We need a strong waterproof brushless servo for people who build big model aircraft, drones, cars and boats. They're breaking ordinary servos or cooking them in wet hulls. I want 180 kgf·cm at stall, so 17.7 N·m, and 8.8 N·m rated for intermittent work, which is 9 kg on a 100 mm arm. Most will drive a pushrod from a 40 mm arm, so the shaft also sees 440 N sideways at stall. It should turn 180° each way from centre, do 60° unloaded in a quarter of a second or better, and have under 1° of slop at the arm. It has to be IP67. Aim for 200 g, because the aircraft people count every gram.

It drops into a mounting plate with a 61.5 × 30.5 mm cut-out and four M5 screws on 73 × 20 mm. We have 45 mm below the plate and 33 mm above it, shaft included. Customers keep their arms: 25-tooth spline, 10 mm across, M4 screw. Supply is 12 to 15 V, 162 W at most at 15 V, with a 500 to 2,500 µs command pulse. Their harness ends in a nine-way J30J micro-D plug with M2 jack screws 14.3 mm apart, and that plug has to sit inside the body's outline.

Figure on 1,000 a year. It's a premium product, so strength and sealing come before cost, but it still has to be sensible to make. We're a small precision machining shop, with no budget for moulds or casting dies. Assembly is by hand at a bench, and the same people will do repairs, so it must come apart with hand tools and without unsoldering any leads.

# The design

**What the cut-out leaves**

The body can be 61 × 30 mm in a 61.5 × 30.5 opening. Into that go a motor, a reduction of several hundred to one, the drive electronics and a plug. The worst load is stall with a pushrod on a 40 mm arm: 17.7 N·m of torque and 17.7 / 0.04 = 440 N sideways near the end of the spline.

The width settles the motor. A 24 mm can leaves 3 mm on each side. I take a bought 24 × 32 mm motor that turns 20,000 rpm at 15 V and gives 78 mN·m at 10.8 A, which is the 162 W allowed. It could lie along the body, but then it uses 32 mm of the length and needs a right-angle mesh at its fastest gear. Standing up it uses 24 mm, every axis is parallel, and all the gears are spur gears that we can hob. It stands at one end, with the output shaft 13 mm from the other. The boards and the plug go under the output.

**How much reduction, and in how many steps**

Five greased meshes at about 94% each pass 73%. Stall torque then needs 17.7 / (0.078 × 0.73) = 311:1. At 12 V the motor turns 16,000 rpm, and 60° in 0.25 s is 40 rpm, so 400:1 is the ceiling. I choose 367:1. A worm would shorten the train, but the motor only reaches stall torque if efficiency stays above 17.7 / (0.078 × 367) = 62%, and a single-start worm alone loses about half.

The output wheel can't exceed 22 mm so near the end wall. Four stages of 4.4:1 would need a last pinion of about 4.8 mm pitch diameter, with a contact stress near 2,800 MPa on a 10 mm face. Hardened steel at 52 HRC starts to yield under the surface at about 2,500 MPa. With five stages the last is only 26:11 at module 0.8. The tooth force is 17.7 / 0.0104 = 1,700 N and the contact stress about 2,200 MPa. The face has to be long: at 7 mm it would reach 2,600 MPa. Root stress is about 1,700 / (10 × 0.8 × 0.3) = 710 MPa.

The gears are 420 stainless, hobbed, then hardened. Pressure angle is 25°, with pinions shifted out and wheels in, to strengthen pinions of 10 to 12 teeth. Each compound gear is a pinion pressed into a wheel. The pinion's teeth run on through the wheel, turned down to a smaller diameter, and drive a matching toothed hole. One hobbing pass makes both lengths, and no key is needed.

The gears overlap in height to fit. The last mesh reaches down into a well beside the motor. The fourth wheel passes the output shaft with 0.25 mm to spare, so the shaft has a 9.6 mm waist there. Bored 7.2 mm, that waist sees 149 MPa of shear at stall.

**Carrying the shaft and gears**

The output bearings are 23.6 mm apart. With gear force and arm load in their worst directions, the upper takes 654 + 645 = 1,300 N and the lower 1,233 + 214 = 1,450 N. Ordinary caged bearings of this size hold roughly 850 and 1,000 N at rest. Full-complement 6800 and 6801 bearings hold 1,390 and 1,650 N, so I use those.

The second, third and fourth gears turn on their own journals in PTFE-lined bushes. The worst is the fourth gear's lower bush: about 1,600 N on 5 × 4.1 mm is 78 MPa, against 140 allowed. The first gear runs at 6,490 rpm, where drag costs most, and gets two small ball bearings.

**A case that opens three ways**

At 1,000 a year without moulds, the case is milled from 6061-T6 and anodised. Two parts would leave the gear deck at the bottom of a blind tub. With three, the middle case is open at both ends: gears above the deck, motor and boards below. Each set of gear seats is cut in one holding, and two 2 mm dowels line up the top and middle cases.

The ears belong to the top case, so the arm load reaches the plate directly from the upper bearing. Four M2.5 × 20 screws hold the top and four M2 × 12 the bottom. Each joint has a 1.1 mm O-ring round a spigot, squeezed to 0.9 mm. It passes inside the screws, so they need no sealing. A 9 × 13 × 3 lip seal runs on a ground land under the spline, and the shaft's bore is blind.

Half of the motor's girth lies in a cradle in the middle case, across a 0.08 mm gap filled with heat paste. Three grooves round the outside add only about 10% to the cooling area.

**Sensing and wiring**

A potentiometer wears, and its dead gap keeps it from covering a full turn. A magnet under the shaft faces an angle chip on the control board instead, with 2.8 mm from magnet to board for the chip and its air gap. An aluminium cup keeps the magnet off the steel shaft.

The power board lies 7 mm below the control board and sheds heat through a silicone pad into the cover. The plug sits in a pocket 20 mm wide and 8.8 mm deep, open to the bottom and the end. Four contacts each for plus and ground carry 4 × 3 = 12 A. Motor and Hall leads end in plugs. The socket has its own small board, whose header enters the power board as the cover closes, so no lead hangs on the cover.

**Building and opening it**

Bushes and dowels go into the middle case, then the motor with its bonded pinion. The first and second gears go in together, then the output shaft with the fourth gear, then the third gear. The top case follows. Its bearing seats are slip fits, so it lifts off by hand for fresh grease. From below come the control board, spacers, power board and cover. A hot-surface sign goes on the roof. The label is last, because it bridges the upper joint; opening that joint costs a new one.

**Against the brief**

- Stall torque, 17.7 N·m: to be tested. It needs an efficiency of at least 62% at 15 V, and I expect 73%. If the winding needs all 15 V for 10.8 A, as the heat sum below assumes, 12 V takes 77% and calls for a lower-resistance winding; the maker must state the resistance. The current limit is trimmed on each servo.
- Rated torque, 8.8 N·m: for intermittent use only, and for how long isn't shown. Heat is about 162 × (8.8 / 17.7)² = 40 W, while the case sheds some 0.0145 m² × 12 W/m²K × 70 K = 12 W. Held for good, that allows about 5 N·m. A thermistor in the winding cuts the current from 110 °C. In 20 °C air that 70 K puts the bare case at 90 °C, which burns a hand, so a yellow hot-surface sign, 14.5 mm wide over its rounded corners, is stuck on the roof, where it shows above the plate. On average 8.8 N·m can be held 12 / 40 = 30% of the time; how long it lasts at a stretch is to be tested.
- Side load, 440 N: met for a pushrod level with the arm, with only 7% in hand at the upper bearing. A pushrod more than 0.8 mm above the end of the spline would overload it. How high do yours stand? Higher ones need a larger upper bearing.
- Speed: to be tested. At full motor speed 60° takes 0.18 s at 15 V and 0.23 s at 12 V; friction and run-up come on top.
- Travel, ±180°: met. There is no mechanical stop, and the two ends read the same angle, so the controller must count the wrap. After a power cut right at an end it can't tell which end it is. Woken there, it could swing the arm a full turn the wrong way, into someone's hand. So it stores its angle and count as the power fails, and leaves the motor off if it wakes at an end but stopped elsewhere. A 47 µF capacitor behind a diode feeds the controller meanwhile: falling from 10 to 5 V, it gives 30 mA for about 8 ms, enough to write a few bytes. A power cut at each end is to be tested.
- Slop under 1°: to be tested. I estimate 0.7°.
- IP67: to be tested. The socket relies on the sealant in which it is bedded, and the lower screws have only 2.6 mm of thread engaged; M2 × 16 would use all 4.5 mm.
- Mass, 200 g: missed. Cases 78.5, motor 55, output shaft 27, other gears 33, bearings and bushes 17, electronics 7 and small parts 12 come to about 229 g. The walls are already down to 0.9 mm, with 0.7 mm at the spigots and about 0.5 mm in places round the cover's foot, and narrower gears would overload the teeth. Would you take 229 g, or give up some torque for a lighter servo?
- Room: met, 39.5 of 45 mm below the plate and 29.9 of 33 mm above. Cut-out, M5 pattern and M4 screw: met, with a 61 × 30 mm body, holes on 73 × 20 mm and 8 mm of thread. Spline: 25 teeth, but 9.9 mm across; its fit in customers' arms isn't shown and must be tried.
- Supply and plug: met, 10.8 A at most, for a plug up to 25.5 mm long, the length of the pocket. The command pulse has the ninth contact; reading it is to be tested. The motor plug has little to spare, at 11 A a phase: its paired contacts must share evenly, and their heating at stall must be measured.
- No moulds: met. Hand tools, no leads to unsolder: met down to the motor, the complete gears and the two stacked boards. The gears themselves are pressed together for good, and the socket with its small board is bedded in the cover.
- Cost: not costed; machining and bought parts must be priced for 1,000 a year.

The weak spot is tooth life. The last three meshes run at 2,000 MPa or more at stall, so frequent stalling will wear them out. That stays open: how many stalls do you need? Tooth life must be worked out for those, and for the 1,550 MPa that the last mesh sees at 8.8 N·m; more life takes wider gears or less torque.

design.py (build123d, millimetres) builds the pieces and their assembly, and ends with product, the parts list, where each made piece names the folder of its shop programs. Its other words: bodies: what moves as one, the first standing still; joins: how the copies of a body hold; joints: a tree, each at 0 in the pose drawn; couples: gears, screws, belts and cables; cables: drawn only; order: each copy with the way it comes from, and how far; show: about six seconds of the product at work; yearly: how many are made in a year; spec: the ratings, loads, sizes and flows of such a product; drives: what moves each axis; tools: tool points with their payload. Part 1 of 2:

FILE: design.py
"""180 kgf.cm waterproof brushless servo: a 2432 motor, five spur stages and a magnetic encoder in a three-part case.

The cases are drawn in the servo's frame: X along the length toward the motor, Y across, Z along the shaft from the bottom face.
"""
import math
from collections import namedtuple

from build123d import *


# Case, outside
LENGTH, WIDTH, HEIGHT, CORNER = 61, 30, 60.4, 3
JOINT_LOW, JOINT_HIGH, ROOF = 11.4, 38.6, 59.4
ROOF_CHAMFER, BOTTOM_CHAMFER, LEAD_IN = 1, 1.2, 0.3
BOSS_D, BOSS_CHAMFER = 16, 0.5
EAR_LENGTH, EAR_THICK, EAR_CORNER, EAR_FILLET = 83, 4, 5, 1
MOUNT_X, MOUNT_Y, MOUNT_D = 73, 20, 6  # four M5 mounting screws
RELIEF, RELIEF_CORNER, RELIEF_TOP, RELIEF_BOTTOM = 5.5, 3, 49.8, 2.5
GROOVE_Z, GROOVE_WIDTH, GROOVE_PITCH, GROOVES, GROOVE_DEPTH, GROOVE_DIAGONAL = 15.9, 2.5, 5.5, 3, 0.8, 35.7
SAW_D, SAW_CUT_SIDE, SAW_CUT_END = 25, 48, 16
POCKET_X, POCKET_WIDTH, POCKET_DEPTH, POCKET_CORNER = -5, 20, 8.8, 2.6
LABEL_LENGTH, LABEL_HIGH, LABEL_CORNER, LABEL_THICK, LABEL_Z = 40, 30, 2, 0.1, 41.7
SIGN_SIDE, SIGN_CORNER, SIGN_AT = 16, 1, (8, -2)  # hot-surface sign on the roof, clear of the shaft boss and the screws

# Case screws and seals
SCREW_D, SCREW_CLEAR, SCREW_TOP, SMALL_SCREW_LONG = 2.5, 2.7, 20, 12
SMALL_SCREW, SMALL_CLEAR, WASHER_D, WASHER_THICK, WASHER_SPLIT = 2, 2.2, 4, 0.5, 0.2
KNURLS, KNURL_R, KNURL_DEEP = 24, 0.5, 0.05
SCREW_X, SCREW_Y = LENGTH - RELIEF, WIDTH - RELIEF
CORD, GLAND_HIGH, GLAND_WIDE = 1.1, 0.9, 1.3
WINDOW_LOW, WINDOW_HIGH = 44.4, 42.6  # length of seal that shows on a long side
SPIGOT_LENGTH, SPIGOT_WIDTH, SPIGOT_HIGH, SPIGOT_WALL, SPIGOT_CORNER, SPIGOT_PLAY = 59, 27.8, 1.4, 0.7, 3, 0.05
EAR_Z = JOINT_HIGH + GLAND_HIGH
INSIDE_CORNER, TIGHT_CORNER, SKIN = 2.2, 1.4, 0.9

# Socket: J30J-9 micro-D, whose flange has the size of its plug's; M2 jack posts at 14.3
SOCKET_Z, SOCKET_WIDE, SOCKET_HIGH, SOCKET_CORNER = 4.75, 10.2, 6.4, 1.8
FLANGE_WIDE, FLANGE_HIGH, FLANGE_THICK, JACK_PITCH, JACK_D = 19.6, 7.6, 2, 14.3, 3.2
PLUG_SEAT_WIDE, PLUG_SEAT_HIGH, PLUG_SEAT_CORNER = 19.9, 8, 1.25  # squares the pocket's corners for the plug's flange
SOCKET_WALL, JACK_HEAD, JACK_STUD, JACK_CLEAR, JACK_THREAD, JACK_SLOT = 3.4, 2.6, 2.7, 2.5, 2.1, 0.5
KEY_WIDE, KEY_HIGH, KEY_ANGLE, KEY_CORNER, KEY_DEEP = 8.8, 4.7, 80, 1.3, 4.7  # the D that takes the plug one way only
POTTING_WIDE, POTTING_HIGH, POTTING_DEEP, CONTACT_PITCH, CONTACT_ROWS, CONTACT_D = 7, 4.4, 1.2, 1.27, 1.1, 0.6

# Output spline: 25 teeth on 10 mm, M4 arm screw
OUTPUT_X, SPLINE_END, SPLINE_D = -17.5, 69.4, 9.9
SPLINE_MODULE, SPLINE_TEETH, SPLINE_THINNING, SPLINE_CHAMFER = 0.4, 25, 0.15, 0.5
SPLINE_Z, LAND_D, LAND_Z = 60.2, 9, 57  # the ground land under the spline is the hob's run-out and the seal's track
ARM_SCREW, ARM_THREAD_DEEP, ARM_HOLE_DEEP = 4, 8, 10

# Gear train, 367:1: module, pinion's teeth, wheel's teeth
STAGES = {1: (0.3, 12, 37), 2: (0.3, 11, 48), 3: (0.4, 11, 41), 4: (0.6, 10, 31), 5: (0.8, 11, 26)}
SHIFT, PRESSURE_ANGLE, BACKLASH = 0.25, 25, 0.015  # pinions are shifted out, wheels in
WHEEL_THINNING = {1: 0.055, 2: BACKLASH, 3: BACKLASH, 4: BACKLASH}  # the first mesh also takes up the run-out of the motor and its bonded pinion
PRESS, LIGHT_PRESS, FINE_PRESS, SLIP, RUN, END_PLAY = 0.02, 0.01, 0.005, 0.01, 0.02, 0.15  # interference and play
SEAT_PRESS = {2: 0.012, 3: 0.015, 4: 0.015, 5: 0.02}  # of each pinion in its wheel
MOTOR_X, FOURTH_ANGLE, THIRD_ANGLE, FIRST_ANGLE = 16.7, -15, -3, 105  # the gears' directions from the output, the fourth gear and the motor
WHEEL_Z = {1: 39.1, 2: 41.1, 3: 50.4, 4: 43.7, 5: 33.4}
WHEEL_FACE = {1: 1.7, 2: 2.3, 3: 3.8, 4: 6.5, 5: 10}
WHEEL_HOLES = {2: (8, 2.6, 9), 3: (8, 2.5, 10.6)}  # lightening holes, 1.2 to 1.4 tooth depths under the roots: count, size, circle
JOURNAL, NECK = {2: 2.5, 3: 3, 4: 4, 5: 5}, {2: 3.2, 3: 4.2, 4: 4.7, 5: 6.4}  # of each stage's pinion
BUSH_D, BUSH_LONG, LARGE_BUSH_LONG = {3: 4.5, 4: 5.5, 5: 7}, 4, 5  # wrapped bushes, ISO 3547
BUSH_PROUD, BUSH_TAPER, EDGE, REAMER_END = 0.1, 0.6, 0.2, 0.6
BUSH_ROOM = 0.25  # behind each bush in its seat, for ISO 3547's tolerance on its length
BOSS_WALL = {2: SKIN, 3: SKIN, 4: 1.4, 5: 2}  # round the seats of each stage's pinion
FOURTH_BORE, FOURTH_BORE_Z = 2.8, 35  # stops short of the lower journal

# Motor: 2432 inner-rotor brushless, three M2 on a 14 circle
MOTOR_D, MOTOR_LONG, MOTOR_FACE, MOTOR_PLAY = 24, 32, 34, 0.06
CRADLE_D = MOTOR_D + 0.16  # heat paste fills the gap; the pilot alone locates the motor, in a reamed hole
MOTOR_SHAFT, MOTOR_PILOT, MOTOR_PILOT_HIGH, MOTOR_CIRCLE, MOTOR_SCREW_ANGLE, MOTOR_SCREW_LONG = 2, 5, 1, 14, 45, 4
MOTOR_PINION_Z, MOTOR_PINION_FACE, MOTOR_FLAT = 38.6, 2.4, 0.75  # the flat's distance from the shaft's axis

# Ball bearings: bore, outside, width, outside of the inner ring, bore of the shoulder behind the outer ring
Bearing = namedtuple("Bearing", "bore d wide inner shoulder")
UPPER, LOWER, SMALL = Bearing(10, 19, 5, 12.9, 16.5), Bearing(12, 21, 5, 14.9, 18.5), Bearing(2.5, 8, 2.5, 4.1, 6.5)  # 6800, 6801, MR82X
UPPER_BEARING_Z, BEARING_PLAY = 51.4, 0.1

# Levels and seats inside the cases
DECK, PAD, WELL, WELL_END, CEILING, RIB = 35.5, 38.7, 32.8, 2.7, 54.6, 1.2
SHAFT_Z, HUB_D, WAIST_D, COLLAR_D, COLLAR_HIGH, SHAFT_HOLE = 27.5, 13.8, 9.6, 11.4, 0.2, 10.2
SHAFT_BORE, SHAFT_BORE_END, HOLLOW_D, HOLLOW_Z, HOLLOW_END, SHAFT_FILLET = 7.2, 56.4, 14, 34.8, 41.6, 0.5  # the hollow leaves 1.2 tooth depths under the roots
SEAL_D, SEAL_WIDE, SEAL_Z, SEAL_PRESS, SEAL_LIP = 13, 3, 56.7, 0.1, 0.3  # lip seal 9 x 13 x 3
DOWEL_D, DOWEL_LONG, DOWEL_Z, DOWELS = 2, 8, 35.8, [(-25, -13.3), (25, 13.3)]
MAGNET_D, MAGNET_HIGH, CUP_D, CUP_BORE, CUP_STEM, CUP_SEAT, GLUE = 6, 2.5, 11, 5, 2.5, 10, 0.04

# Boards and plugs
POWER_Z, POWER_THICK, SPACER_LONG, SPACER_D, CONTROL_THICK, SOCKET_BOARD_THICK = 13, 1.2, 7, 3.6, 1, 1.2
CONTROL_Z = POWER_Z + POWER_THICK + SPACER_LONG
POST_Z = CONTROL_Z + CONTROL_THICK
POSTS, POST_WIDE, POST_THREAD, POST_HOLE = [(-7.5, 10), (-7.5, -10)], 4.6, 4.6, 5.4
BOARD_PLAY, CONTROL_END, POWER_END, NOTCH_X, SOCKET_BOARD_END = 0.5, -1, 4.4, 1.2, -4
PAD_X, PAD_LENGTH, PAD_WIDTH, PAD_CORNER, PAD_THICK = -23.5, 8, 12, 1, 4
HEADER_AT, HEADER_BODY, HEADER_PITCH, HEADER_HIGH, RECEPTACLE_HIGH = (OUTPUT_X, 8.9), (6.6, 3.4), 1.27, 2.5, 4.3  # the spacers keep them 0.2 apart
SUPPLY_Y, SUPPLY_PITCH, SUPPLY_Z, SUPPLY_HIGH, SUPPLY_RECEPTACLE_HIGH, SUPPLY_TAIL, SUPPLY_HOLE = 7.5, 2, 8.6, 1.5, 2.8, 2.6, 0.8
HALL_AT, HALL_WIDE, HALL_DEEP, HALL_HIGH = (-1.8, -3.8), 8, 4.3, 2.9  # JST SH, six ways
PHASE_AT, PHASE_WIDE, PHASE_DEEP, PHASE_HIGH, PHASE_PITCH = (-10, -0.5), 16, 7.7, 2, 2  # Molex Pico-Lock, six ways
PLUG_GRIP, WIRE_D, WIRE_PITCH, WIRE_Y, HALL_D, HALL_EXIT, HALL_EXIT_Z = 2, 1.3, 1.5, -2.2, 0.7, 238, 7


def polar(centre, radius, angle):
    return centre[0] + radius * math.cos(math.radians(angle)), centre[1] + radius * math.sin(math.radians(angle))


def centres(stage):
    module, pinion, wheel = STAGES[stage]
    return module * (pinion + wheel) / 2


def ratio(stage):
    return STAGES[stage][2] / STAGES[stage][1]


def apex(a, from_a, b, from_b):
    """The point at those distances from a and b, on the left of the way from a to b."""
    span, line = math.dist(a, b), math.degrees(math.atan2(b[1] - a[1], b[0] - a[0]))
    return polar(a, from_a, line + math.degrees(math.acos((from_a ** 2 + span ** 2 - from_b ** 2) / (2 * from_a * span))))


# Axes. The second gear lies one mesh from the third and one from the first.
OUTPUT_AT, MOTOR_AT = (OUTPUT_X, 0), (MOTOR_X, 0)
FOURTH_AT = polar(OUTPUT_AT, centres(5), FOURTH_ANGLE)
THIRD_AT = polar(FOURTH_AT, centres(4), THIRD_ANGLE)
FIRST_AT = polar(MOTOR_AT, centres(1), FIRST_ANGLE)
SECOND_AT = apex(THIRD_AT, centres(3), FIRST_AT, centres(2))
PINION_AT = {2: FIRST_AT, 3: SECOND_AT, 4: THIRD_AT, 5: FOURTH_AT}
BOSS = {stage: d + 2 * BOSS_WALL[stage] for stage, d in {2: SMALL.d, **BUSH_D}.items()}
MOTOR_SCREWS = [polar(MOTOR_AT, MOTOR_CIRCLE / 2, MOTOR_SCREW_ANGLE + 120 * k) for k in range(3)]
CASE_SCREWS = [(i * SCREW_X / 2, j * SCREW_Y / 2) for i, j in ((-1, -1), (1, -1), (1, 1), (-1, 1))]
WHEEL_TOP = {k: WHEEL_Z[k] + WHEEL_FACE[k] for k in WHEEL_Z}
LOWER_BEARING_Z, SMALL_BEARING_Z = WELL - LOWER.wide, PAD - SMALL.wide
UPPER_SHOULDER, SMALL_SHOULDER = UPPER_BEARING_Z + UPPER.wide + BEARING_PLAY, CEILING + SMALL.wide + BEARING_PLAY  # closing the case puts no load on the balls
BAY, BUSH_UNDER = LOWER_BEARING_Z - SKIN, CEILING - BUSH_PROUD
BUSH_ROOF, LOWER_PROUD = BUSH_UNDER + BUSH_LONG + BUSH_ROOM, BUSH_PROUD + BUSH_ROOM  # the upper seats' floor, and the lower bushes' height over their seats
LOWER_BUSHES = {3: (PAD, BUSH_LONG), 4: (PAD, BUSH_LONG), 5: (WELL, LARGE_BUSH_LONG)}  # the seat's mouth, and the bush's length
COVER_LEDGE = POCKET_DEPTH + SKIN
FLANGE_X = POCKET_X + SOCKET_WALL
SOCKET_BOARD_X = FLANGE_X + FLANGE_THICK + POTTING_DEEP
SUPPLY_AT = (SOCKET_BOARD_X + SOCKET_BOARD_THICK / 2, SUPPLY_Y)
JACKS = [(j * JACK_PITCH / 2, SOCKET_Z) for j in (-1, 1)]  # across, then up
CONTACTS = [((k - 4) * CONTACT_PITCH / 2, SOCKET_Z + (k % 2 - 0.5) * CONTACT_ROWS) for k in range(9)]
CUT, BASE = Mode.SUBTRACT, (Align.CENTER, Align.CENTER, Align.MIN)


# Outlines

def layer(sketch, z0, z1, mode=Mode.ADD):
    """Extrudes an outline between two levels of the piece that is being built."""
    extrude(Pos(0, 0, z0) * sketch, amount=z1 - z0, dir=(0, 0, 1), mode=mode)


def circles(places, d):
    with BuildSketch() as s:
        with Locations(*places):
            Circle(d / 2)
    return s.sketch


def rounded(x0, x1, y0, y1, r):
    with BuildSketch() as s:
        with Locations(((x0 + x1) / 2, (y0 + y1) / 2)):
            RectangleRounded(abs(x1 - x0), abs(y1 - y0), r)
    return s.sketch


def octagon(length, width, diagonal, r=0):
    """A rectangle whose corners are cut along x + y = diagonal."""
    with BuildSketch() as s:
        Rectangle(length, width)
        chamfer(s.vertices(), (length + width) / 2 - diagonal)
        if r:
            fillet(s.vertices(), r)
    return s.sketch


def body_outline():
    return rounded(-LENGTH / 2, LENGTH / 2, -WIDTH / 2, WIDTH / 2, CORNER)


def ear_outline():
    return rounded(-EAR_LENGTH / 2, EAR_LENGTH / 2, -WIDTH / 2, WIDTH / 2, EAR_CORNER)


def spigot_outline(window, grow=0, r=None):
    """The eight-sided spigot that carries a case seal, or a line parallel to it."""
    diagonal = (window + WIDTH) / 2 + (grow - GLAND_WIDE) * math.sqrt(2)
    return octagon(SPIGOT_LENGTH + 2 * grow, SPIGOT_WIDTH + 2 * grow, diagonal, SPIGOT_CORNER + grow if r is None else r)


def corner_pads(window):
    """The four pads on which a cover meets the middle case, outside the seal."""
    with BuildSketch() as s:
        add(body_outline())
        side = (window + WIDTH) / math.sqrt(2)
        Rectangle(side, side, rotation=45, mode=CUT)
    return s.sketch


def relief_outline(i, j):
    """The room for a screw head at one corner."""
    x, y = LENGTH / 2 - RELIEF, WIDTH / 2 - RELIEF
    return rounded(i * x, i * (x + 3 * RELIEF), j * y, j * (y + 3 * RELIEF), RELIEF_CORNER)


def roof_outline():
    with BuildSketch() as s:
        Rectangle(LENGTH, WIDTH)
        for i in (-1, 1):
            for j in (-1, 1):
                add(relief_outline(i, j), mode=CUT)
    return s.sketch


def foot_outline():
    """Stops short of the two screws beside the socket pocket."""
    with BuildSketch() as s:
        with Locations((RELIEF / 2, 0)):
            Rectangle(LENGTH - RELIEF, WIDTH)
    return s.sketch


def room(window, grow, within=None, less=(), r=INSIDE_CORNER):
    """A cavity parallel to a spigot, less the bosses that stand in it, as far as the cutter reaches into its corners."""
    with BuildSketch() as s:
        add(spigot_outline(window, grow, r=0))
        if within:
            Polygon(*within, align=None, mode=Mode.INTERSECT)
        for outline in less:
            add(outline, mode=CUT)
        offset(amount=-r)
        offset(amount=r)
    return s.sketch


def between(x0, x1):
    return [(x0, -WIDTH), (x1, -WIDTH), (x1, WIDTH), (x0, WIDTH)]


def rib(a, b, wide=RIB):
    with BuildSketch() as s:
        SlotCenterPoint(((a[0] + b[0]) / 2, (a[1] + b[1]) / 2), b, wide)
    return s.sketch


def to_wall(at):
    """A point beyond the nearer long side, straight across from at."""
    return at[0], math.copysign(WIDTH, at[1])


def bosses(*stages):
    return [circles([PINION_AT[stage]], BOSS[stage]) for stage in stages]


def gear_room():
    return room(WINDOW_HIGH, SPIGOT_PLAY)


def bearing_ring():
    return circles([OUTPUT_AT], UPPER.d + 2 * SKIN)


def upper_gear_room():
    return room(WINDOW_HIGH, SPIGOT_PLAY, between(OUTPUT_X, LENGTH), [bearing_ring()])


def roof_pockets():
    """Four pockets under the roof; the ribs between them tie the gears' seats to each other and to the walls."""
    first, second, third, fourth = PINION_AT.values()
    bays = [[to_wall(fourth), to_wall(third), third, fourth], [(OUTPUT_X, -WIDTH), to_wall(fourth), fourth, OUTPUT_AT],
            [OUTPUT_AT, fourth, third, second, first, to_wall(first), (OUTPUT_X, WIDTH)], [to_wall(third), (LENGTH, -WIDTH), (LENGTH, WIDTH), to_wall(first), first, third]]
    ribs = lambda points: [rib(a, b) for a, b in zip(points, points[1:] + points[:1]) if a in PINION_AT.values() or b in PINION_AT.values()]
    return [room(WINDOW_HIGH, SPIGOT_PLAY, points, [bearing_ring(), *bosses(*PINION_AT), *ribs(points)]) for points in bays]


def deck_room():
    return room(WINDOW_HIGH, -SPIGOT_WALL, r=TIGHT_CORNER)


def deck_floor():
    """The deck between its bosses: the first gear's is tied to the wall and to the second gear's, the third gear's stands free."""
    less = [*bosses(2, 3), rib(FIRST_AT, to_wall(FIRST_AT)), rib(FIRST_AT, SECOND_AT)]
    return room(WINDOW_HIGH, -SPIGOT_WALL, less=less, r=TIGHT_CORNER) - bosses(4)


def gear_well():
    return room(WINDOW_HIGH, -SPIGOT_WALL, between(-LENGTH, WELL_END))


def bay(x0=-LENGTH, less=()):
    """The room under the deck, as far as the motor's axis; beyond that the wall is the motor's cradle."""
    return room(WINDOW_LOW, -SPIGOT_WALL, between(x0, MOTOR_X), less)


def bay_levels():
    """Its outlines and their floors: clear for the boards, round the posts, beside the lower bush's boss, and beside the gear well."""
    posts = [rib(at, to_wall(at), POST_WIDE) for at in POSTS]
    return [(bay(), POST_Z), (bay(less=posts), BAY), (bay(POSTS[0][0] + POST_WIDE / 2, bosses(5)), WELL - SKIN), (bay(WELL_END + SKIN), MOTOR_FACE)]


def groove_floor():
    return octagon(LENGTH - 2 * GROOVE_DEPTH, WIDTH - 2 * GROOVE_DEPTH, GROOVE_DIAGONAL, CORNER)


def saw_cuts():
    """The saw's path for the four shallow cuts: (middle, length, direction)."""
    out = SAW_D / 2 - GROOVE_DEPTH
    run_out = math.sqrt((SAW_D / 2) ** 2 - out ** 2)
    sides = [((0, j * (WIDTH / 2 + out)), SAW_CUT_SIDE - 2 * run_out, 90 - 90 * j) for j in (-1, 1)]
    return sides + [((i * (LENGTH / 2 + out), 0), SAW_CUT_END - 2 * run_out, -90 * i) for i in (-1, 1)]


def socket_pocket():
    return rounded(-LENGTH / 2 - RELIEF, POCKET_X, -POCKET_WIDTH / 2, POCKET_WIDTH / 2, POCKET_CORNER)


def motor_room():
    return room(WINDOW_LOW, SPIGOT_PLAY, between(FLANGE_X, LENGTH))


def cheek_slots():
    """Slots that lighten the walls on both sides of the socket pocket."""
    y0, y1 = POCKET_WIDTH / 2 + SKIN, SPIGOT_WIDTH / 2 + SPIGOT_PLAY
    return [rounded(-WINDOW_LOW / 2 + 2, FLANGE_X + INSIDE_CORNER + 2, j * y0, j * y1, 1.3) for j in (-1, 1)]


def pad_outline():
    return rounded(PAD_X - PAD_LENGTH / 2, PAD_X + PAD_LENGTH / 2, -PAD_WIDTH / 2, PAD_WIDTH / 2, PAD_CORNER)


def on_socket(wide, high, r):
    """An outline about the socket's axis, in the plane of the pocket's wall: across, then up."""
    return rounded(-wide / 2, wide / 2, SOCKET_Z - high / 2, SOCKET_Z + high / 2, r)


def socket_window(play=0):
    return on_socket(SOCKET_WIDE - 2 * play, SOCKET_HIGH - 2 * play, SOCKET_CORNER - play)


def plug_seat():
    return on_socket(PLUG_SEAT_WIDE, PLUG_SEAT_HIGH, PLUG_SEAT_CORNER)


def board_outline(end):
    """A board's edge follows the bay; a notch lets the phase leads past as the board goes in."""
    with BuildSketch() as s:
        add(spigot_outline(WINDOW_LOW, -SPIGOT_WALL - BOARD_PLAY, r=0))
        Polygon(*between(-LENGTH, end), align=None, mode=Mode.INTERSECT)
        with Locations((NOTCH_X, WIRE_Y)):
            Rectangle(MOTOR_D, 6 * WIRE_PITCH, align=(Align.MIN, Align.CENTER), mode=CUT)
        fillet(s.vertices(), 1)
    return s.sketch


def socket_board_outline():
    """Across, then up; the supply header sits on its upper edge."""
    return rounded(SOCKET_BOARD_END, SUPPLY_Y + 2.6 * SUPPLY_PITCH, SKIN + BOARD_PLAY, SUPPLY_Z, 0.5)


def supply_pins(keyed=True):
    """Two rows of five; one corner stays empty as the key."""
    return [(SUPPLY_AT[0] + i * SUPPLY_PITCH / 2, SUPPLY_Y + j * SUPPLY_PITCH) for i in (-1, 1) for j in range(-2, 3)][keyed:]


def half_tooth(module, teeth, shift, r, thinning=BACKLASH):
    """Half the angle that an involute tooth spans at radius r, in degrees."""
    a, inv = math.radians(PRESSURE_ANGLE), lambda t: math.tan(t) - t
    at_pitch = (math.pi / 2 + 2 * shift * math.tan(a) - thinning / module) / teeth
    return math.degrees(at_pitch + inv(a) - inv(math.acos(min(1, module * teeth / 2 * math.cos(a) / r))))


def tip_d(module, teeth, shift):
    return module * (teeth + 2 + 2 * shift)


def root_d(module, teeth, shift):
    return module * (teeth - 2.5 + 2 * shift)


def gear_outline(module, teeth, shift, thinning=BACKLASH, stub_d=0):
    """Involute teeth with rounded roots; the first tooth points along X."""
    tip, root, step = (stub_d or tip_d(module, teeth, shift)) / 2, root_d(module, teeth, shift) / 2, 360 / teeth
    foot = max(module * teeth / 2 * math.cos(math.radians(PRESSURE_ANGLE)), root + 0.2 * module)
    radii = [foot + (tip - foot) * t for t in (0, 0.1, 0.3, 0.6, 1)]
    with BuildSketch() as s:
        with BuildLine():
            for k in range(teeth):
                flank = lambda side, n=k: [polar((0, 0), r, n * step + side * half_tooth(module, teeth, shift, r, thinning)) for r in radii]
                Spline(*flank(-1))
                ThreePointArc(flank(-1)[-1], polar((0, 0), tip, k * step), flank(1)[-1])
                Spline(*flank(1)[::-1])
                ThreePointArc(flank(1)[0], polar((0, 0), root, (k + 0.5) * step), flank(-1, k + 1)[0])
        make_face()
    return s.sketch


def pinion(stage):
    return STAGES[stage][0], STAGES[stage][1], SHIFT


def wheel(stage):
    return STAGES[stage][0], STAGES[stage][2], -SHIFT


def seat_d(stage):
    """A pinion's teeth are turned down to this size where its wheel is pressed on."""
    return STAGES[stage][0] * (STAGES[stage][1] + 1)


def seat_pilot(stage):
    return round(STAGES[stage][0] * (STAGES[stage][1] - 0.6), 1)


def seat_points(stage):
    """The toothed hole for that pinion: tight on the tips, which centre the wheel, and just clear on the flanks, which drive it."""
    module, teeth, shift = pinion(stage)
    inner, outer = seat_pilot(stage) / 2, (seat_d(stage) - SEAT_PRESS[stage]) / 2
    flank = [(r, half_tooth(module, teeth, shift, r) + math.degrees(PRESS / 2 / r)) for r in (inner + (outer - inner) * k / 4 for k in range(5))]
    tooth = [(r, -a) for r, a in flank] + [(outer, flank[-1][1] * t) for t in (-0.5, 0, 0.5)] + flank[::-1] + [(inner, 180 / teeth)]
    return [polar((0, 0), r, a + k * 360 / teeth) for k in range(teeth) for r, a in tooth]


def turned(points, mode=Mode.ADD):
    """Revolves a half section of (diameter, z) about Z."""
    with BuildSketch(Plane.XZ) as s:
        Polygon(*[(d / 2, z) for d, z in points], align=None)
    revolve(s.sketch, Axis.Z, mode=mode)


def seat(at, d, mouth, floor, lead=LEAD_IN):
    """A flat-bottomed bore from mouth to floor, with a lead-in."""
    way = math.copysign(1, floor - mouth)
    layer(circles([at], d), min(mouth, floor), max(mouth, floor), CUT)
    if lead:
        with Locations(Location((*at, mouth), (90 - 90 * way, 0, 0))):
            Cone(d / 2 + lead, d / 2, lead, align=BASE, mode=CUT)


def rim(part, z):
    return [e for e in part.edges() if abs(e.bounding_box().min.Z - z) < 1e-4 and abs(e.bounding_box().max.Z - z) < 1e-4]


# Cases

def make_top_case():
    ear_top = EAR_Z + EAR_THICK
    with BuildPart() as p:
        # Ears, blended into the end walls
        layer(rounded(-EAR_LENGTH, EAR_LENGTH, -WIDTH, WIDTH, EAR_CORNER), EAR_Z, ear_top)
        layer(body_outline(), ear_top, RELIEF_TOP)
        fillet([e for e in rim(p.part, ear_top) if abs(e.center().X) < EAR_LENGTH / 2 and abs(e.center().Y) < WIDTH / 2 + 1], EAR_FILLET)
        layer(ear_outline(), EAR_Z, RELIEF_TOP, Mode.INTERSECT)
        with Locations((0, 0, ear_top)):
            with GridLocations(MOUNT_X, MOUNT_Y, 2, 2):
                Hole(MOUNT_D / 2, EAR_THICK)
        # Roof with its corner reliefs, shaft boss and the pads at the joint
        layer(roof_outline(), RELIEF_TOP, ROOF)
        chamfer(rim(p.part, ROOF), ROOF_CHAMFER)
        layer(circles([OUTPUT_AT], BOSS_D), ROOF, HEIGHT)
        chamfer(rim(p.part, HEIGHT), BOSS_CHAMFER)
        layer(corner_pads(WINDOW_HIGH), JOINT_HIGH, EAR_Z)
        layer(circles(CASE_SCREWS, SCREW_CLEAR), JOINT_HIGH, RELIEF_TOP, CUT)
        # Gear room
        layer(gear_room(), EAR_Z, UPPER_BEARING_Z, CUT)
        layer(upper_gear_room(), UPPER_BEARING_Z, CEILING, CUT)
        for pocket in roof_pockets():
            layer(pocket, CEILING, ROOF - SKIN, CUT)
        # Slip seat for the bearing, and press seat for the shaft seal
        seat(OUTPUT_AT, UPPER.d + SLIP, UPPER_BEARING_Z, UPPER_SHOULDER)
        layer(circles([OUTPUT_AT], UPPER.shoulder), UPPER_SHOULDER, UPPER_SHOULDER + LEAD_IN, CUT)
        seat(OUTPUT_AT, SEAL_D, UPPER_SHOULDER + LEAD_IN, SEAL_Z + SEAL_WIDE)
        layer(circles([OUTPUT_AT], SHAFT_HOLE), SEAL_Z, HEIGHT, CUT)
        # Seats for the bushes, the first gear's bearing and the dowels
        for stage, d in BUSH_D.items():
            seat(PINION_AT[stage], d, CEILING, BUSH_ROOF)
        seat(FIRST_AT, SMALL.d + SLIP, CEILING, SMALL_SHOULDER)
        layer(circles([FIRST_AT], SMALL.shoulder), SMALL_SHOULDER, ROOF - SKIN, CUT)
        for at in DOWELS:
            seat(at, DOWEL_D + PRESS, JOINT_HIGH, DOWEL_Z + DOWEL_LONG + REAMER_END, EDGE)
    return p.part


def make_middle_case():
    low, high = JOINT_LOW - SPIGOT_HIGH, JOINT_HIGH + SPIGOT_HIGH
    with BuildPart() as p:
        layer(body_outline(), JOINT_LOW, JOINT_HIGH)
        # Cooling grooves, and the shallow cuts that run out before the corners
        for k in range(GROOVES):
            z = GROOVE_Z + k * GROOVE_PITCH
            layer(ear_outline() - groove_floor(), z, z + GROOVE_WIDTH, CUT)
        with BuildSketch(Plane.XY.offset(GROOVE_Z + GROOVES * GROOVE_PITCH)):
            for middle, length, way in saw_cuts():
                with Locations(middle):
                    SlotCenterToCenter(length, SAW_D, rotation=way)
        extrude(amount=GROOVE_WIDTH, mode=CUT)
        # M2 threads below and M2.5 above, through the corners into the grooves
        layer(circles(CASE_SCREWS, SMALL_SCREW), JOINT_LOW, GROOVE_Z, CUT)
        layer(circles(CASE_SCREWS, SCREW_D), GROOVE_Z + (GROOVES - 1) * GROOVE_PITCH + GROOVE_WIDTH, JOINT_HIGH, CUT)
        # Spigots for the seals and covers
        layer(spigot_outline(WINDOW_LOW), low, JOINT_LOW)
        layer(spigot_outline(WINDOW_HIGH), JOINT_HIGH, high)
        chamfer(rim(p.part, low) + rim(p.part, high), LEAD_IN)
        # Gear deck with its bosses, and the well
        layer(deck_room(), PAD, high, CUT)
        layer(deck_floor(), DECK, PAD, CUT)
        layer(gear_well(), WELL, DECK, CUT)
        # Electronics bay with its two posts; the cradle lies against half of the motor's can and takes its heat to the fins
        for outline, floor in bay_levels():
            layer(outline, low, floor, CUT)
        layer(circles(POSTS, SMALL_SCREW), POST_Z, POST_Z + POST_THREAD, CUT)
        layer(circles(POSTS, 0.8 * SMALL_SCREW), POST_Z, POST_Z + POST_HOLE, CUT)
        seat(MOTOR_AT, CRADLE_D, low, MOTOR_FACE, 0)
        layer(circles([MOTOR_AT], MOTOR_PILOT) + circles(MOTOR_SCREWS, SMALL_CLEAR), MOTOR_FACE, PAD, CUT)
        # Slip seats for the bearings, and seats for the bushes and the dowels
        seat(OUTPUT_AT, LOWER.d + SLIP, WELL, LOWER_BEARING_Z)
        layer(circles([OUTPUT_AT], LOWER.shoulder), BAY, LOWER_BEARING_Z, CUT)
        seat(FIRST_AT, SMALL.d + SLIP, PAD, SMALL_BEARING_Z)
        layer(circles([FIRST_AT], SMALL.shoulder), MOTOR_FACE, SMALL_BEARING_Z, CUT)
        for stage, (mouth, length) in LOWER_BUSHES.items():
            seat(PINION_AT[stage], BUSH_D[stage], mouth, mouth + BUSH_PROUD - length)
        for at in DOWELS:
            seat(at, DOWEL_D, JOINT_HIGH, DOWEL_Z - REAMER_END, EDGE)
    return p.part


def make_bottom_cover():
    gland, wall = JOINT_LOW - GLAND_HIGH, Plane.YZ.offset(POCKET_X)
    with BuildPart() as p:
        layer(body_outline(), RELIEF_BOTTOM, gland)
        layer(corner_pads(WINDOW_LOW), gland, JOINT_LOW)
        # Foot: chamfered, with reliefs for the screw heads
        layer(foot_outline(), 0, RELIEF_BOTTOM)
        chamfer(rim(p.part, 0), BOTTOM_CHAMFER)
        for j in (-1, 1):
            layer(relief_outline(1, j), 0, RELIEF_BOTTOM, CUT)
        layer(circles(CASE_SCREWS, SMALL_CLEAR), RELIEF_BOTTOM, JOINT_LOW, CUT)
        layer(socket_pocket(), 0, POCKET_DEPTH, CUT)
        # Bore for the spigot, and room for the motor
        layer(spigot_outline(WINDOW_LOW, SPIGOT_PLAY, INSIDE_CORNER), COVER_LEDGE, gland, CUT)
        for hollow in (motor_room(), *cheek_slots()):
            layer(hollow, SKIN, COVER_LEDGE, CUT)
        # Seat for the plug, window for the socket and counterbored holes for its jack posts
        extrude(wall * plug_seat(), amount=-POCKET_CORNER, mode=CUT)
        extrude(wall * (socket_window() + circles(JACKS, JACK_CLEAR)), amount=SOCKET_WALL, mode=CUT)
        extrude(wall * circles(JACKS, JACK_D), amount=JACK_HEAD, mode=CUT)
    return p.part


# Gears, each about its own axis and at its level in the case

def output_section():
    """Half section of the output shaft as (diameter, z), from the lower end up."""
    gear, low, high = tip_d(*wheel(5)), LOWER.bore + LIGHT_PRESS, UPPER.bore + LIGHT_PRESS
    return [(low - 2 * LEAD_IN, SHAFT_Z), (low, SHAFT_Z + LEAD_IN), (low, WELL), (HUB_D, WELL), (HUB_D, WHEEL_Z[5]), (gear, WHEEL_Z[5]),
            (gear, WHEEL_TOP[5]), (WAIST_D, WHEEL_TOP[5]), (WAIST_D, WHEEL_TOP[4]), (COLLAR_D, UPPER_BEARING_Z - COLLAR_HIGH), (COLLAR_D, UPPER_BEARING_Z),
            (high, UPPER_BEARING_Z), (high, UPPER_BEARING_Z + UPPER.wide), (LAND_D, LAND_Z), (LAND_D, SPLINE_Z),
            (SPLINE_D, SPLINE_Z), (SPLINE_D, SPLINE_END - SPLINE_CHAMFER), (SPLINE_D - 2 * SPLINE_CHAMFER, SPLINE_END)]


def wheel_holes(stage):
    count, _, circle = WHEEL_HOLES[stage]
    return [polar((0, 0), circle / 2, 360 * k / count) for k in range(count)]


def lighten(stage):
    if stage in WHEEL_HOLES:
        layer(circles(wheel_holes(stage), WHEEL_HOLES[stage][1]), WHEEL_Z[stage], WHEEL_TOP[stage], CUT)


def cut_teeth(outline, z0, z1):
    layer(circles([(0, 0)], WIDTH) - outline, z0, z1, CUT)


def drill_point(d):
    return d / 2 / math.tan(math.radians(70))


def make_output_shaft():
    core, hole_end = ARM_SCREW - 0.7, SPLINE_END - ARM_HOLE_DEEP
    with BuildPart() as p:
        turned([(0, SHAFT_Z), *output_section(), (0, SPLINE_END)])
        fillet(min(rim(p.part, WHEEL_TOP[5]), key=lambda edge: edge.length), SHAFT_FILLET)
        cut_teeth(gear_outline(*wheel(5)), WHEEL_Z[5], WHEEL_TOP[5])
        spline = gear_outline(SPLINE_MODULE, SPLINE_TEETH, 0, SPLINE_THINNING, SPLINE_MODULE * SPLINE_TEETH)
        cut_teeth(Rot(0, 0, 180 / SPLINE_TEETH) * spline, SPLINE_Z, SPLINE_END)
        # M4 for the arm screw; the bore from below stays blind, so the shaft is watertight
        turned([(0, SPLINE_END), (ARM_SCREW + 0.6, SPLINE_END), (ARM_SCREW, SPLINE_END - 0.3), (ARM_SCREW, SPLINE_END - ARM_THREAD_DEEP),
                (core, SPLINE_END - ARM_THREAD_DEEP), (core, hole_end), (0, hole_end - drill_point(core))], CUT)
        turned([(0, SHAFT_Z), (CUP_SEAT + 2 * LEAD_IN, SHAFT_Z), (CUP_SEAT, SHAFT_Z + LEAD_IN), (CUP_SEAT, HOLLOW_Z), (HOLLOW_D, HOLLOW_Z), (HOLLOW_D, HOLLOW_END),
                (SHAFT_BORE, HOLLOW_END), (SHAFT_BORE, SHAFT_BORE_END), (0, SHAFT_BORE_END + drill_point(SHAFT_BORE))], CUT)
        fillet([max(rim(p.part, z), key=lambda edge: edge.length) for z in (HOLLOW_Z, HOLLOW_END)], SHAFT_FILLET)
    return p.part


def journal_d(stage):
    """The first gear is pressed into its bearings; the others run in bushes."""
    return JOURNAL[stage] - RUN if stage in BUSH_D else JOURNAL[stage] + FINE_PRESS


def shoulders(stage):
    return (LOWER_BUSHES[stage][0] + LOWER_PROUD + END_PLAY / 2, BUSH_UNDER - END_PLAY / 2) if stage in BUSH_D else (PAD, CEILING)


def pinion_section(stage):
    """Half section of the pinion of that stage as (diameter, z), from the lower end up."""
    tip = tip_d(*pinion(stage))
    if stage == 1:
        return [(tip, MOTOR_PINION_Z), (tip, MOTOR_PINION_Z + MOTOR_PINION_FACE)]
    d, neck, seat_size, z0, z1 = journal_d(stage), NECK[stage], seat_d(stage), WHEEL_Z[stage - 1], WHEEL_TOP[stage - 1]
    taper = min(LEAD_IN, (seat_size - neck) / 2)
    if z0 < WHEEL_Z[stage]:
        middle = [(neck, z0), (seat_size, z0 + LEAD_IN), (seat_size, z1), (tip, z1), (tip, WHEEL_TOP[3]), (neck, WHEEL_TOP[3])]
    else:
        middle = [(neck, WHEEL_Z[stage]), (tip, WHEEL_Z[stage]), (tip, z0), (seat_size, z0), (seat_size, z1 - taper), (seat_size - 2 * taper, z1), (neck, z1)]
    under, over = shoulders(stage)
    below, above = (LOWER_BUSHES[stage][1] - LEAD_IN, BUSH_LONG - LEAD_IN) if stage in BUSH_D else (SMALL.wide, SMALL.wide)
    foot, head, c = under - below, over + above, LEAD_IN
    return [(d - 2 * c, foot), (d, foot + c), (d, under), (neck, under), *middle, (neck, over), (d, over), (d, head - c), (d - 2 * c, head)]


def toothed_span(stage):
    levels = [z for d, z in pinion_section(stage) if d > root_d(*pinion(stage))]
    return min(levels), max(levels)


def flatted(play=0):
    """The end of the motor's shaft, or the hole that takes it."""
    with BuildSketch() as s:
        Circle((MOTOR_SHAFT + play) / 2)
        with Locations((MOTOR_FLAT + play / 2, 0)):
            Rectangle(MOTOR_SHAFT, MOTOR_SHAFT, align=(Align.MIN, Align.CENTER), mode=CUT)
    return s.sketch


def pinion_piece(stage):
    section = pinion_section(stage)
    z0, z1 = section[0][1], section[-1][1]
    with BuildPart() as p:
        turned([(0, z0), *section, (0, z1)])
        if stage in BUSH_D:
            fillet([min(rim(p.part, z), key=lambda edge: edge.length) for z in shoulders(stage)], EDGE)
        cut_teeth(gear_outline(*pinion(stage)), *toothed_span(stage))
        if stage == 1:
            layer(flatted(GLUE), z0, z1, CUT)
        if stage == 5:
            turned([(0, z1), (FOURTH_BORE + EDGE, z1), (FOURTH_BORE, z1 - EDGE / 2), (FOURTH_BORE, FOURTH_BORE_Z), (0, FOURTH_BORE_Z - drill_point(FOURTH_BORE))], CUT)
    return p.part


def wheel_piece(stage):
    z0, z1, pilot, mouth = WHEEL_Z[stage], WHEEL_TOP[stage], seat_pilot(stage + 1), seat_d(stage + 1) + EDGE
    with BuildPart() as p:
        layer(gear_outline(*wheel(stage), WHEEL_THINNING[stage]), z0, z1)
        # Countersunk from both sides, so that the hole's teeth lead the pinion's in
        turned([(0, z0), (mouth, z0), (pilot - EDGE, z0 + (mouth - pilot + EDGE) / 2), (pilot - EDGE, z1 - (mouth - pilot + EDGE) / 2), (mouth, z1), (0, z1)], CUT)
        with BuildSketch(Plane.XY.offset(z0)):
            Polygon(*seat_points(stage + 1), align=None)
        extrude(amount=WHEEL_FACE[stage], mode=CUT)
        lighten(stage)
    return p.part


def make_motor_pinion():
    return pinion_piece(1)


def make_first_pinion():
    return pinion_piece(2)


def make_second_pinion():
    return pinion_piece(3)


def make_third_pinion():
    return pinion_piece(4)


def make_fourth_pinion():
    return pinion_piece(5)


def make_first_wheel():
    return wheel_piece(1)


def make_second_wheel():
    return wheel_piece(2)


def make_third_wheel():
    return wheel_piece(3)


def make_fourth_wheel():
    return wheel_piece(4)


# Small turned and cut pieces

def sleeve(bore, outside, length, c=0.0):
    with BuildPart() as p:
        layer(circles([(0, 0)], outside) - circles([(0, 0)], bore), 0, length)
        if c:
            chamfer(p.edges().filter_by(GeomType.CIRCLE), c)
    return p.part


def make_board_spacer():
    return sleeve(SMALL_CLEAR, SPACER_D, SPACER_LONG, EDGE / 2)


def cup_section():
    stem, top = CUP_SEAT - GLUE, MAGNET_HIGH + CUP_STEM
    return [(CUP_D - 2 * EDGE, 0), (CUP_D, EDGE), (CUP_D, MAGNET_HIGH), (stem, MAGNET_HIGH), (stem, top - LEAD_IN), (stem - 2 * LEAD_IN, top)]


def make_magnet_cup():
    """Keeps the magnet's field off the steel shaft."""
    with BuildPart() as p:
        turned([(0, 0), *cup_section(), (0, MAGNET_HIGH + CUP_STEM)])
        seat((0, 0), MAGNET_D + GLUE / 2, 0, MAGNET_HIGH, EDGE)
        layer(circles([(0, 0)], CUP_BORE), 0, MAGNET_HIGH + CUP_STEM, CUT)
    return p.part


def make_thermal_pad():
    with BuildPart() as p:
        layer(pad_outline(), 0, PAD_THICK)
    return p.part


def make_label():
    with BuildPart() as p:
        with BuildSketch():
            RectangleRounded(LABEL_LENGTH, LABEL_HIGH, LABEL_CORNER)
        extrude(amount=LABEL_THICK)
    return p.part


def make_power_board():
    with BuildPart() as p:
        layer(board_outline(POWER_END), 0, POWER_THICK)
        layer(circles(POSTS, SMALL_CLEAR) + circles(supply_pins(keyed=False), SUPPLY_HOLE), 0, POWER_THICK, CUT)
    return p.part


def make_socket_board():
    with BuildPart() as p:
        layer(socket_board_outline(), 0, SOCKET_BOARD_THICK)
        layer(circles(CONTACTS, CONTACT_D), 0, SOCKET_BOARD_THICK, CUT)
    return p.part


def make_control_board():
    with BuildPart() as p:
        layer(board_outline(CONTROL_END), 0, CONTROL_THICK)
        layer(circles(POSTS, SMALL_CLEAR), 0, CONTROL_THICK, CUT)
    return p.part


# Bought parts

def make_motor_stator():
    """Can, end bells and winding, with the front face at z = 0."""
    pilot = MOTOR_PILOT - RUN
    with BuildPart() as p:
        turned([(0, -MOTOR_LONG), (MOTOR_D - 1, -MOTOR_LONG), (MOTOR_D, 0.5 - MOTOR_LONG), (MOTOR_D, -LEAD_IN), (MOTOR_D - 2 * LEAD_IN, 0),
                (pilot, 0), (pilot, MOTOR_PILOT_HIGH - LEAD_IN), (pilot - 2 * LEAD_IN, MOTOR_PILOT_HIGH), (0, MOTOR_PILOT_HIGH)])
        layer(circles([(0, 0)], 11), 6 - MOTOR_LONG, -5, CUT)
        layer(circles([(0, 0)], MOTOR_SHAFT + MOTOR_PLAY), 2 - MOTOR_LONG, MOTOR_PILOT_HIGH, CUT)
        layer(circles([(x - MOTOR_X, y) for x, y in MOTOR_SCREWS], SMALL_SCREW), -4, 0, CUT)
    return p.part


def make_motor_rotor():
    with BuildPart() as p:
        layer(circles([(0, 0)], MOTOR_SHAFT), 2.1 - MOTOR_LONG, MOTOR_PINION_Z - MOTOR_FACE)
        layer(flatted(), 0, MOTOR_PINION_Z + MOTOR_PINION_FACE - MOTOR_FACE)
        layer(circles([(0, 0)], 10.4), 6.1 - MOTOR_LONG, -5.1)
    return p.part


def inner_ring(bearing):
    return sleeve(bearing.bore, bearing.inner, bearing.wide)


def outer_ring(bearing):
    return sleeve(bearing.inner + 0.1, bearing.d, bearing.wide, EDGE)


def bush(stage, length=BUSH_LONG):
    """From the thrust face to the taper that leads it into its seat."""
    d, bore = BUSH_D[stage] + PRESS, JOURNAL[stage]
    with BuildPart() as p:
        turned([(d - EDGE, 0), (d, EDGE / 2), (d, length - BUSH_TAPER), (d - LEAD_IN, length), (bore + EDGE, length), (bore, length - EDGE / 2), (bore, EDGE), (bore + 2 * EDGE, 0)])
    return p.part


def pin(d, length):
    with BuildPart() as p:
        Cylinder(d / 2, length, align=BASE)
        chamfer(p.edges().filter_by(GeomType.CIRCLE), d / 10 if length > d else EDGE)
    return p.part


def cap_screw(d, length, head, key):
    """ISO 4762, with a knurled head."""
    with BuildPart() as p:
        turned([(0, -length), (0.76 * d, -length), (d, 0.12 * d - length), (d, 0), (head, 0), (head, 0.9 * d), (head - 0.16 * d, d), (0, d)])
        with BuildSketch(Plane.XY.offset(d)):
            RegularPolygon(key / 2, 6, major_radius=False)
        extrude(amount=-0.55 * d, mode=CUT)
        with BuildSketch(Plane.XY.offset(0.1 * d)):
            with PolarLocations(head / 2 + KNURL_R - KNURL_DEEP, KNURLS):
                Circle(KNURL_R)
        extrude(amount=d, mode=CUT)
    return p.part


def make_spring_washer():
    """Split, and pressed flat."""
    with BuildPart() as p:
        add(sleeve(SMALL_SCREW + 0.1, WASHER_D, WASHER_THICK, 0.05))
        Box(WASHER_SPLIT, WASHER_D, WASHER_THICK, align=(Align.CENTER, Align.MIN, Align.MIN), mode=CUT)
    return p.part


def case_seal(window):
    """An O-ring as it lies stretched round its spigot."""
    path = spigot_outline(window, CORD / 2).face().outer_wire()
    with BuildPart() as p:
        with BuildSketch(Plane(path @ 0, z_dir=path % 0)):
            Circle(CORD / 2)
        sweep(path=path)
    return p.part


def make_shaft_seal():
    """The lip points up, toward the water, and is drawn as moulded, smaller than its land."""
    d, lip = SEAL_D + SEAL_PRESS, LAND_D - SEAL_LIP
    with BuildPart() as p:
        turned([(LAND_D + 1.4, 0), (d, 0), (d, SEAL_WIDE - LEAD_IN), (d - 2 * LEAD_IN, SEAL_WIDE), (d - 1.6, SEAL_WIDE), (d - 1.6, 0.9),
                (LAND_D + 1.8, 0.9), (LAND_D + 0.7, SEAL_WIDE - 0.3), (lip, SEAL_WIDE - 0.8)])
    return p.part

def make_socket():
    """J30J-9 with straight solder pins, in the servo's frame."""
    front, back = Plane.YZ.offset(POCKET_X), Plane.YZ.offset(FLANGE_X)
    with BuildPart() as p:
        extrude(back * on_socket(FLANGE_WIDE, FLANGE_HIGH, 1), amount=FLANGE_THICK)
        extrude(back * on_socket(POTTING_WIDE, POTTING_HIGH, 0.5), amount=FLANGE_THICK + POTTING_DEEP)
        extrude(Plane.YZ.offset(SOCKET_BOARD_X) * circles(CONTACTS, CONTACT_D - 0.1), amount=SOCKET_BOARD_THICK + 0.4)
        extrude(front * socket_window(GLUE), amount=SOCKET_WALL)
        with BuildSketch(front) as key:
            with Locations((0, SOCKET_Z)):
                Trapezoid(KEY_WIDE, KEY_HIGH, KEY_ANGLE)
            fillet(key.vertices(), KEY_CORNER)
        extrude(amount=KEY_DEEP, mode=CUT)
        extrude(front * circles(CONTACTS, CONTACT_D), amount=KEY_DEEP + 1, mode=CUT)
        extrude(back * circles(JACKS, SMALL_SCREW), amount=FLANGE_THICK, mode=CUT)
    return p.part


def make_jack_post():
    """Its stud clamps the socket to the wall, and its slotted head takes the plug's screw."""
    d = JACK_D - 0.1
    with BuildPart() as p:
        turned([(0, -JACK_STUD), (SMALL_SCREW - 0.4, -JACK_STUD), (SMALL_SCREW, EDGE - JACK_STUD), (SMALL_SCREW, 0), (d, 0), (d, JACK_HEAD),
                (SMALL_SCREW, JACK_HEAD), (SMALL_SCREW, JACK_HEAD - JACK_THREAD), (0, JACK_HEAD - JACK_THREAD)])
        with Locations((0, 0, JACK_HEAD)):
            Box(JACK_SLOT, JACK_D, 2 * JACK_SLOT, mode=CUT)
    return p.part


def make_warning_sign():
    with BuildPart() as p:
        with BuildSketch() as s:
            Polygon(*[polar((0, 0), SIGN_SIDE / math.sqrt(3), 90 + 120 * k) for k in range(3)], align=None)
            fillet(s.vertices(), SIGN_CORNER)
        extrude(amount=LABEL_THICK)
    return p.part


def make_header():
    with BuildPart() as p:
        Box(*HEADER_BODY, HEADER_HIGH, align=BASE)
        with Locations((0, 0, HEADER_HIGH)):
            with GridLocations(HEADER_PITCH, HEADER_PITCH, 5, 2):
                Box(0.4, 0.4, 3, align=BASE)
    return p.part


def make_receptacle():
    with BuildPart() as p:
        Box(*HEADER_BODY, RECEPTACLE_HIGH, align=BASE)
        with GridLocations(HEADER_PITCH, HEADER_PITCH, 5, 2):
            Box(0.4, 0.4, 3.5, align=BASE, mode=CUT)
    return p.part


def make_supply_header():
    """Its tails straddle the socket board's edge; in the servo's frame, standing on z = 0."""
    with BuildPart() as p:
        with Locations(SUPPLY_AT):
            Box(2 * SUPPLY_PITCH, 5 * SUPPLY_PITCH, SUPPLY_HIGH, align=BASE)
        with Locations(*[(*at, -SUPPLY_TAIL) for at in supply_pins()]):
            Box(0.5, 0.5, SUPPLY_TAIL + SUPPLY_HIGH + 2.4, align=BASE)
    return p.part


def make_supply_receptacle():
    """In the servo's frame, hanging under z = 0."""
    with BuildPart() as p:
        with Locations((*SUPPLY_AT, -SUPPLY_RECEPTACLE_HIGH)):
            Box(2 * SUPPLY_PITCH, 5 * SUPPLY_PITCH, SUPPLY_RECEPTACLE_HIGH, align=BASE)
        with Locations(*[(*at, -SUPPLY_RECEPTACLE_HIGH) for at in supply_pins()]):
            Box(0.5, 0.5, 2.5, align=BASE, mode=CUT)
            Cone(0.7, 0.25, 0.45, align=BASE, mode=CUT)
        layer(circles(supply_pins(), SUPPLY_HOLE - 0.2), 0, POWER_THICK + 0.6)
    return p.part


def tongue(wide, high, grip=0):
    """A plug's section with its key, across and down from the board."""
    with BuildSketch(Plane.YZ) as s:
        with Locations((0, -high / 2)):
            Rectangle(wide - 1.2 + 2 * grip, 0.6 * high + 2 * grip)
        with Locations((1.5, -0.8 * high)):
            Rectangle(0.6, 0.4)
    return s.sketch


def lead_socket(wide, deep, high):
    """Hangs under z = 0 with its mouth at x = 0."""
    with BuildPart() as p:
        Box(deep, wide, high, align=(Align.MAX, Align.CENTER, Align.MAX))
        extrude(tongue(wide, high), amount=3, dir=(-1, 0, 0), mode=CUT)
    return p.part


def lead_plug(wide, high):
    with BuildPart() as p:
        with Locations((0, 0, -high / 2)):
            Box(PLUG_GRIP, wide - 1, high - EDGE, align=(Align.MIN, Align.CENTER, Align.CENTER))
        extrude(tongue(wide, high, PRESS), amount=3, dir=(-1, 0, 0))
    return p.part



LYING = Location(Plane(origin=(0, 0, WIDTH / 2), x_dir=(0, 1, 0), z_dir=(-1, 0, 0)))
AXIS_OF = {"output": OUTPUT_AT, "fourth gear": FOURTH_AT, "third gear": THIRD_AT, "second gear": SECOND_AT, "first gear": FIRST_AT, "rotor": MOTOR_AT}
TRAIN = list(AXIS_OF)


def place(at=(0, 0), z=0, turn=0, over=False):
    return LYING * Pos(*at, z) * Rot(0, 0, turn) * Rot(180 if over else 0, 0, 0)


def point(x, y, z):
    return list((LYING * Pos(x, y, z)).position)


def way(x, y, z):
    return list(Vector(point(x, y, z)) - Vector(point(0, 0, 0)))


def mesh_angles():
    """Each gear's angle, so that a gap of its pinion faces a tooth of the wheel that it drives."""
    angles = {"output": 0}
    for stage, slow, fast in zip((5, 4, 3, 2, 1), TRAIN, TRAIN[1:]):
        line = math.degrees(math.atan2(AXIS_OF[fast][1] - AXIS_OF[slow][1], AXIS_OF[fast][0] - AXIS_OF[slow][0]))
        angles[fast] = (line + 180 - 180 / STAGES[stage][1] - (angles[slow] - line) * ratio(stage)) % 360
    return angles


def on(gear, z=0):
    return place(AXIS_OF[gear], z, mesh_angles()[gear])


if __name__ == "__main__":
    small_inner, small_outer, small_bush, middle_bush = inner_ring(SMALL), outer_ring(SMALL), bush(3), bush(4)
    spacer, dowel, jack_post, washer = make_board_spacer(), pin(DOWEL_D, DOWEL_LONG), make_jack_post(), make_spring_washer()
    top_screw = cap_screw(SCREW_D, SCREW_TOP, 4.5, 2)
    small_screw, motor_screw = (cap_screw(SMALL_SCREW, length, 3.8, 1.5) for length in (SMALL_SCREW_LONG, MOTOR_SCREW_LONG))
    assembly = Compound(children=[
        place() * make_middle_case(),  # Middle case-1
        place() * make_top_case(),  # Top case-1
        place() * make_bottom_cover(),  # Bottom cover-1
        *[place(at, RELIEF_TOP) * top_screw for at in CASE_SCREWS],  # Top screw
        *[place(at, RELIEF_BOTTOM, over=True) * washer for at in CASE_SCREWS],  # Spring washer
        *[place(at, RELIEF_BOTTOM - WASHER_THICK, over=True) * small_screw for at in CASE_SCREWS],  # Bottom screw
        place(z=JOINT_HIGH + GLAND_HIGH / 2) * case_seal(WINDOW_HIGH),  # Upper seal-1
        place(z=JOINT_LOW - GLAND_HIGH / 2) * case_seal(WINDOW_LOW),  # Lower seal-1
        place(OUTPUT_AT, SEAL_Z) * make_shaft_seal(),  # Shaft seal-1
        place((0, -WIDTH / 2), LABEL_Z) * Rot(90, 0, 0) * make_label(),  # Label-1
        place(SIGN_AT, ROOF) * make_warning_sign(),  # Warning sign-1
        *[place(at, DOWEL_Z) * dowel for at in DOWELS],  # Dowel
        on("output") * make_output_shaft(),  # Output shaft-1
        place(OUTPUT_AT, UPPER_BEARING_Z) * inner_ring(UPPER),  # Bearing inner ring-1
        place(OUTPUT_AT, UPPER_BEARING_Z) * outer_ring(UPPER),  # Bearing outer ring-1
        place(OUTPUT_AT, LOWER_BEARING_Z) * inner_ring(LOWER),  # Large bearing inner ring-1
        place(OUTPUT_AT, LOWER_BEARING_Z) * outer_ring(LOWER),  # Large bearing outer ring-1
        on("output", SHAFT_Z - MAGNET_HIGH) * make_magnet_cup(),  # Magnet cup-1
        on("output", SHAFT_Z - MAGNET_HIGH) * pin(MAGNET_D, MAGNET_HIGH),  # Encoder magnet-1
        on("fourth gear") * make_fourth_pinion(),  # Fourth pinion-1
        on("fourth gear") * make_fourth_wheel(),  # Fourth wheel-1
        on("third gear") * make_third_pinion(),  # Third pinion-1
        on("third gear") * make_third_wheel(),  # Third wheel-1
        on("second gear") * make_second_pinion(),  # Second pinion-1
        on("second gear") * make_second_wheel(),  # Second wheel-1
        on("first gear") * make_first_pinion(),  # First pinion-1
        on("first gear") * make_first_wheel(),  # First wheel-1
        on("rotor") * make_motor_pinion(),  # Motor pinion-1
        on("rotor", MOTOR_FACE) * make_motor_rotor(),  # Motor rotor-1
        place(MOTOR_AT, MOTOR_FACE) * make_motor_stator(),  # Motor stator-1
        *[place(at, DECK) * motor_screw for at in MOTOR_SCREWS],  # Motor screw
        *[place(FIRST_AT, z) * small_inner for z in (SMALL_BEARING_Z, CEILING)],  # Small bearing inner ring
        *[place(FIRST_AT, z) * small_outer for z in (SMALL_BEARING_Z, CEILING)],  # Small bearing outer ring
        *[place(SECOND_AT, z, over=z < BUSH_UNDER) * small_bush for z in (PAD + LOWER_PROUD, BUSH_UNDER)],  # Small bush
        *[place(THIRD_AT, z, over=z < BUSH_UNDER) * middle_bush for z in (PAD + LOWER_PROUD, BUSH_UNDER)],  # Middle bush
        place(FOURTH_AT, WELL + LOWER_PROUD, over=True) * bush(5, LARGE_BUSH_LONG),  # Large bush-1
        place(FOURTH_AT, BUSH_UNDER) * bush(5),  # Short bush-1
        place(z=CONTROL_Z) * make_control_board(),  # Control board-1
        place(z=POWER_Z) * make_power_board(),  # Power board-1
        *[place(at, POWER_Z + POWER_THICK) * spacer for at in POSTS],  # Board spacer
        *[place(at, POWER_Z, over=True) * small_screw for at in POSTS],  # Board screw
        place(HEADER_AT, POWER_Z + POWER_THICK) * make_header(),  # Stack header-1
        place(HEADER_AT, CONTROL_Z - RECEPTACLE_HIGH) * make_receptacle(),  # Stack receptacle-1
        place(HALL_AT, CONTROL_Z) * lead_socket(HALL_WIDE, HALL_DEEP, HALL_HIGH),  # Hall socket-1
        place(HALL_AT, CONTROL_Z) * lead_plug(HALL_WIDE, HALL_HIGH),  # Hall plug-1
        place(PHASE_AT, POWER_Z) * lead_socket(PHASE_WIDE, PHASE_DEEP, PHASE_HIGH),  # Motor socket-1
        place(PHASE_AT, POWER_Z) * lead_plug(PHASE_WIDE, PHASE_HIGH),  # Motor plug-1
        place(z=(COVER_LEDGE + POWER_Z - PAD_THICK) / 2) * make_thermal_pad(),  # Thermal pad-1
        place() * make_socket(),  # Socket-1
        *[place((POCKET_X + JACK_HEAD, y), z) * Rot(0, -90, 0) * jack_post for y, z in JACKS],  # Jack post
        LYING * Location(Plane.YZ.offset(SOCKET_BOARD_X)) * make_socket_board(),  # Socket board-1
        place(z=SUPPLY_Z) * make_supply_header(),  # Supply header-1
        place(z=POWER_Z) * make_supply_receptacle(),  # Supply receptacle-1
    ])

UP, DOWN = way(0, 0, 1), way(0, 0, -1)
RATIO = math.prod(map(ratio, STAGES))
MOTOR_RPM, STALL_TORQUE, RATED_TORQUE = 20000, 17.7, 8.8
MOTOR = "brushless motor 2432, 15 V, 20000 rpm, 78 mN m at 10.8 A, with Hall sensors, a 10k thermistor in the winding, and plugs on its leads"
CASE = {"material": "aluminium 6061-T6", "finish": "matt anodised aluminium"}
GEAR = {"material": "stainless steel 420", "finish": "stainless steel"}
BUSH = {"material": "phosphor bronze", "finish": "bronze"}
BLACK, STEEL = {"material": "PA6", "finish": "black plastic"}, {"material": "bearing steel 100Cr6", "finish": "steel"}


def copies(name, count):
    return [f"{name}-{k + 1}" for k in range(count)]


def put(names, side, travel=30):
    return {"put": [names] if isinstance(names, str) else names, "from": side, "travel": travel}


def compound_gear(name, side, *more):
    return {"group": f"{name.lower()} gear", "steps": [{"put": [f"{name} pinion-1"]}, put(f"{name} wheel-1", side, 15), *more]}
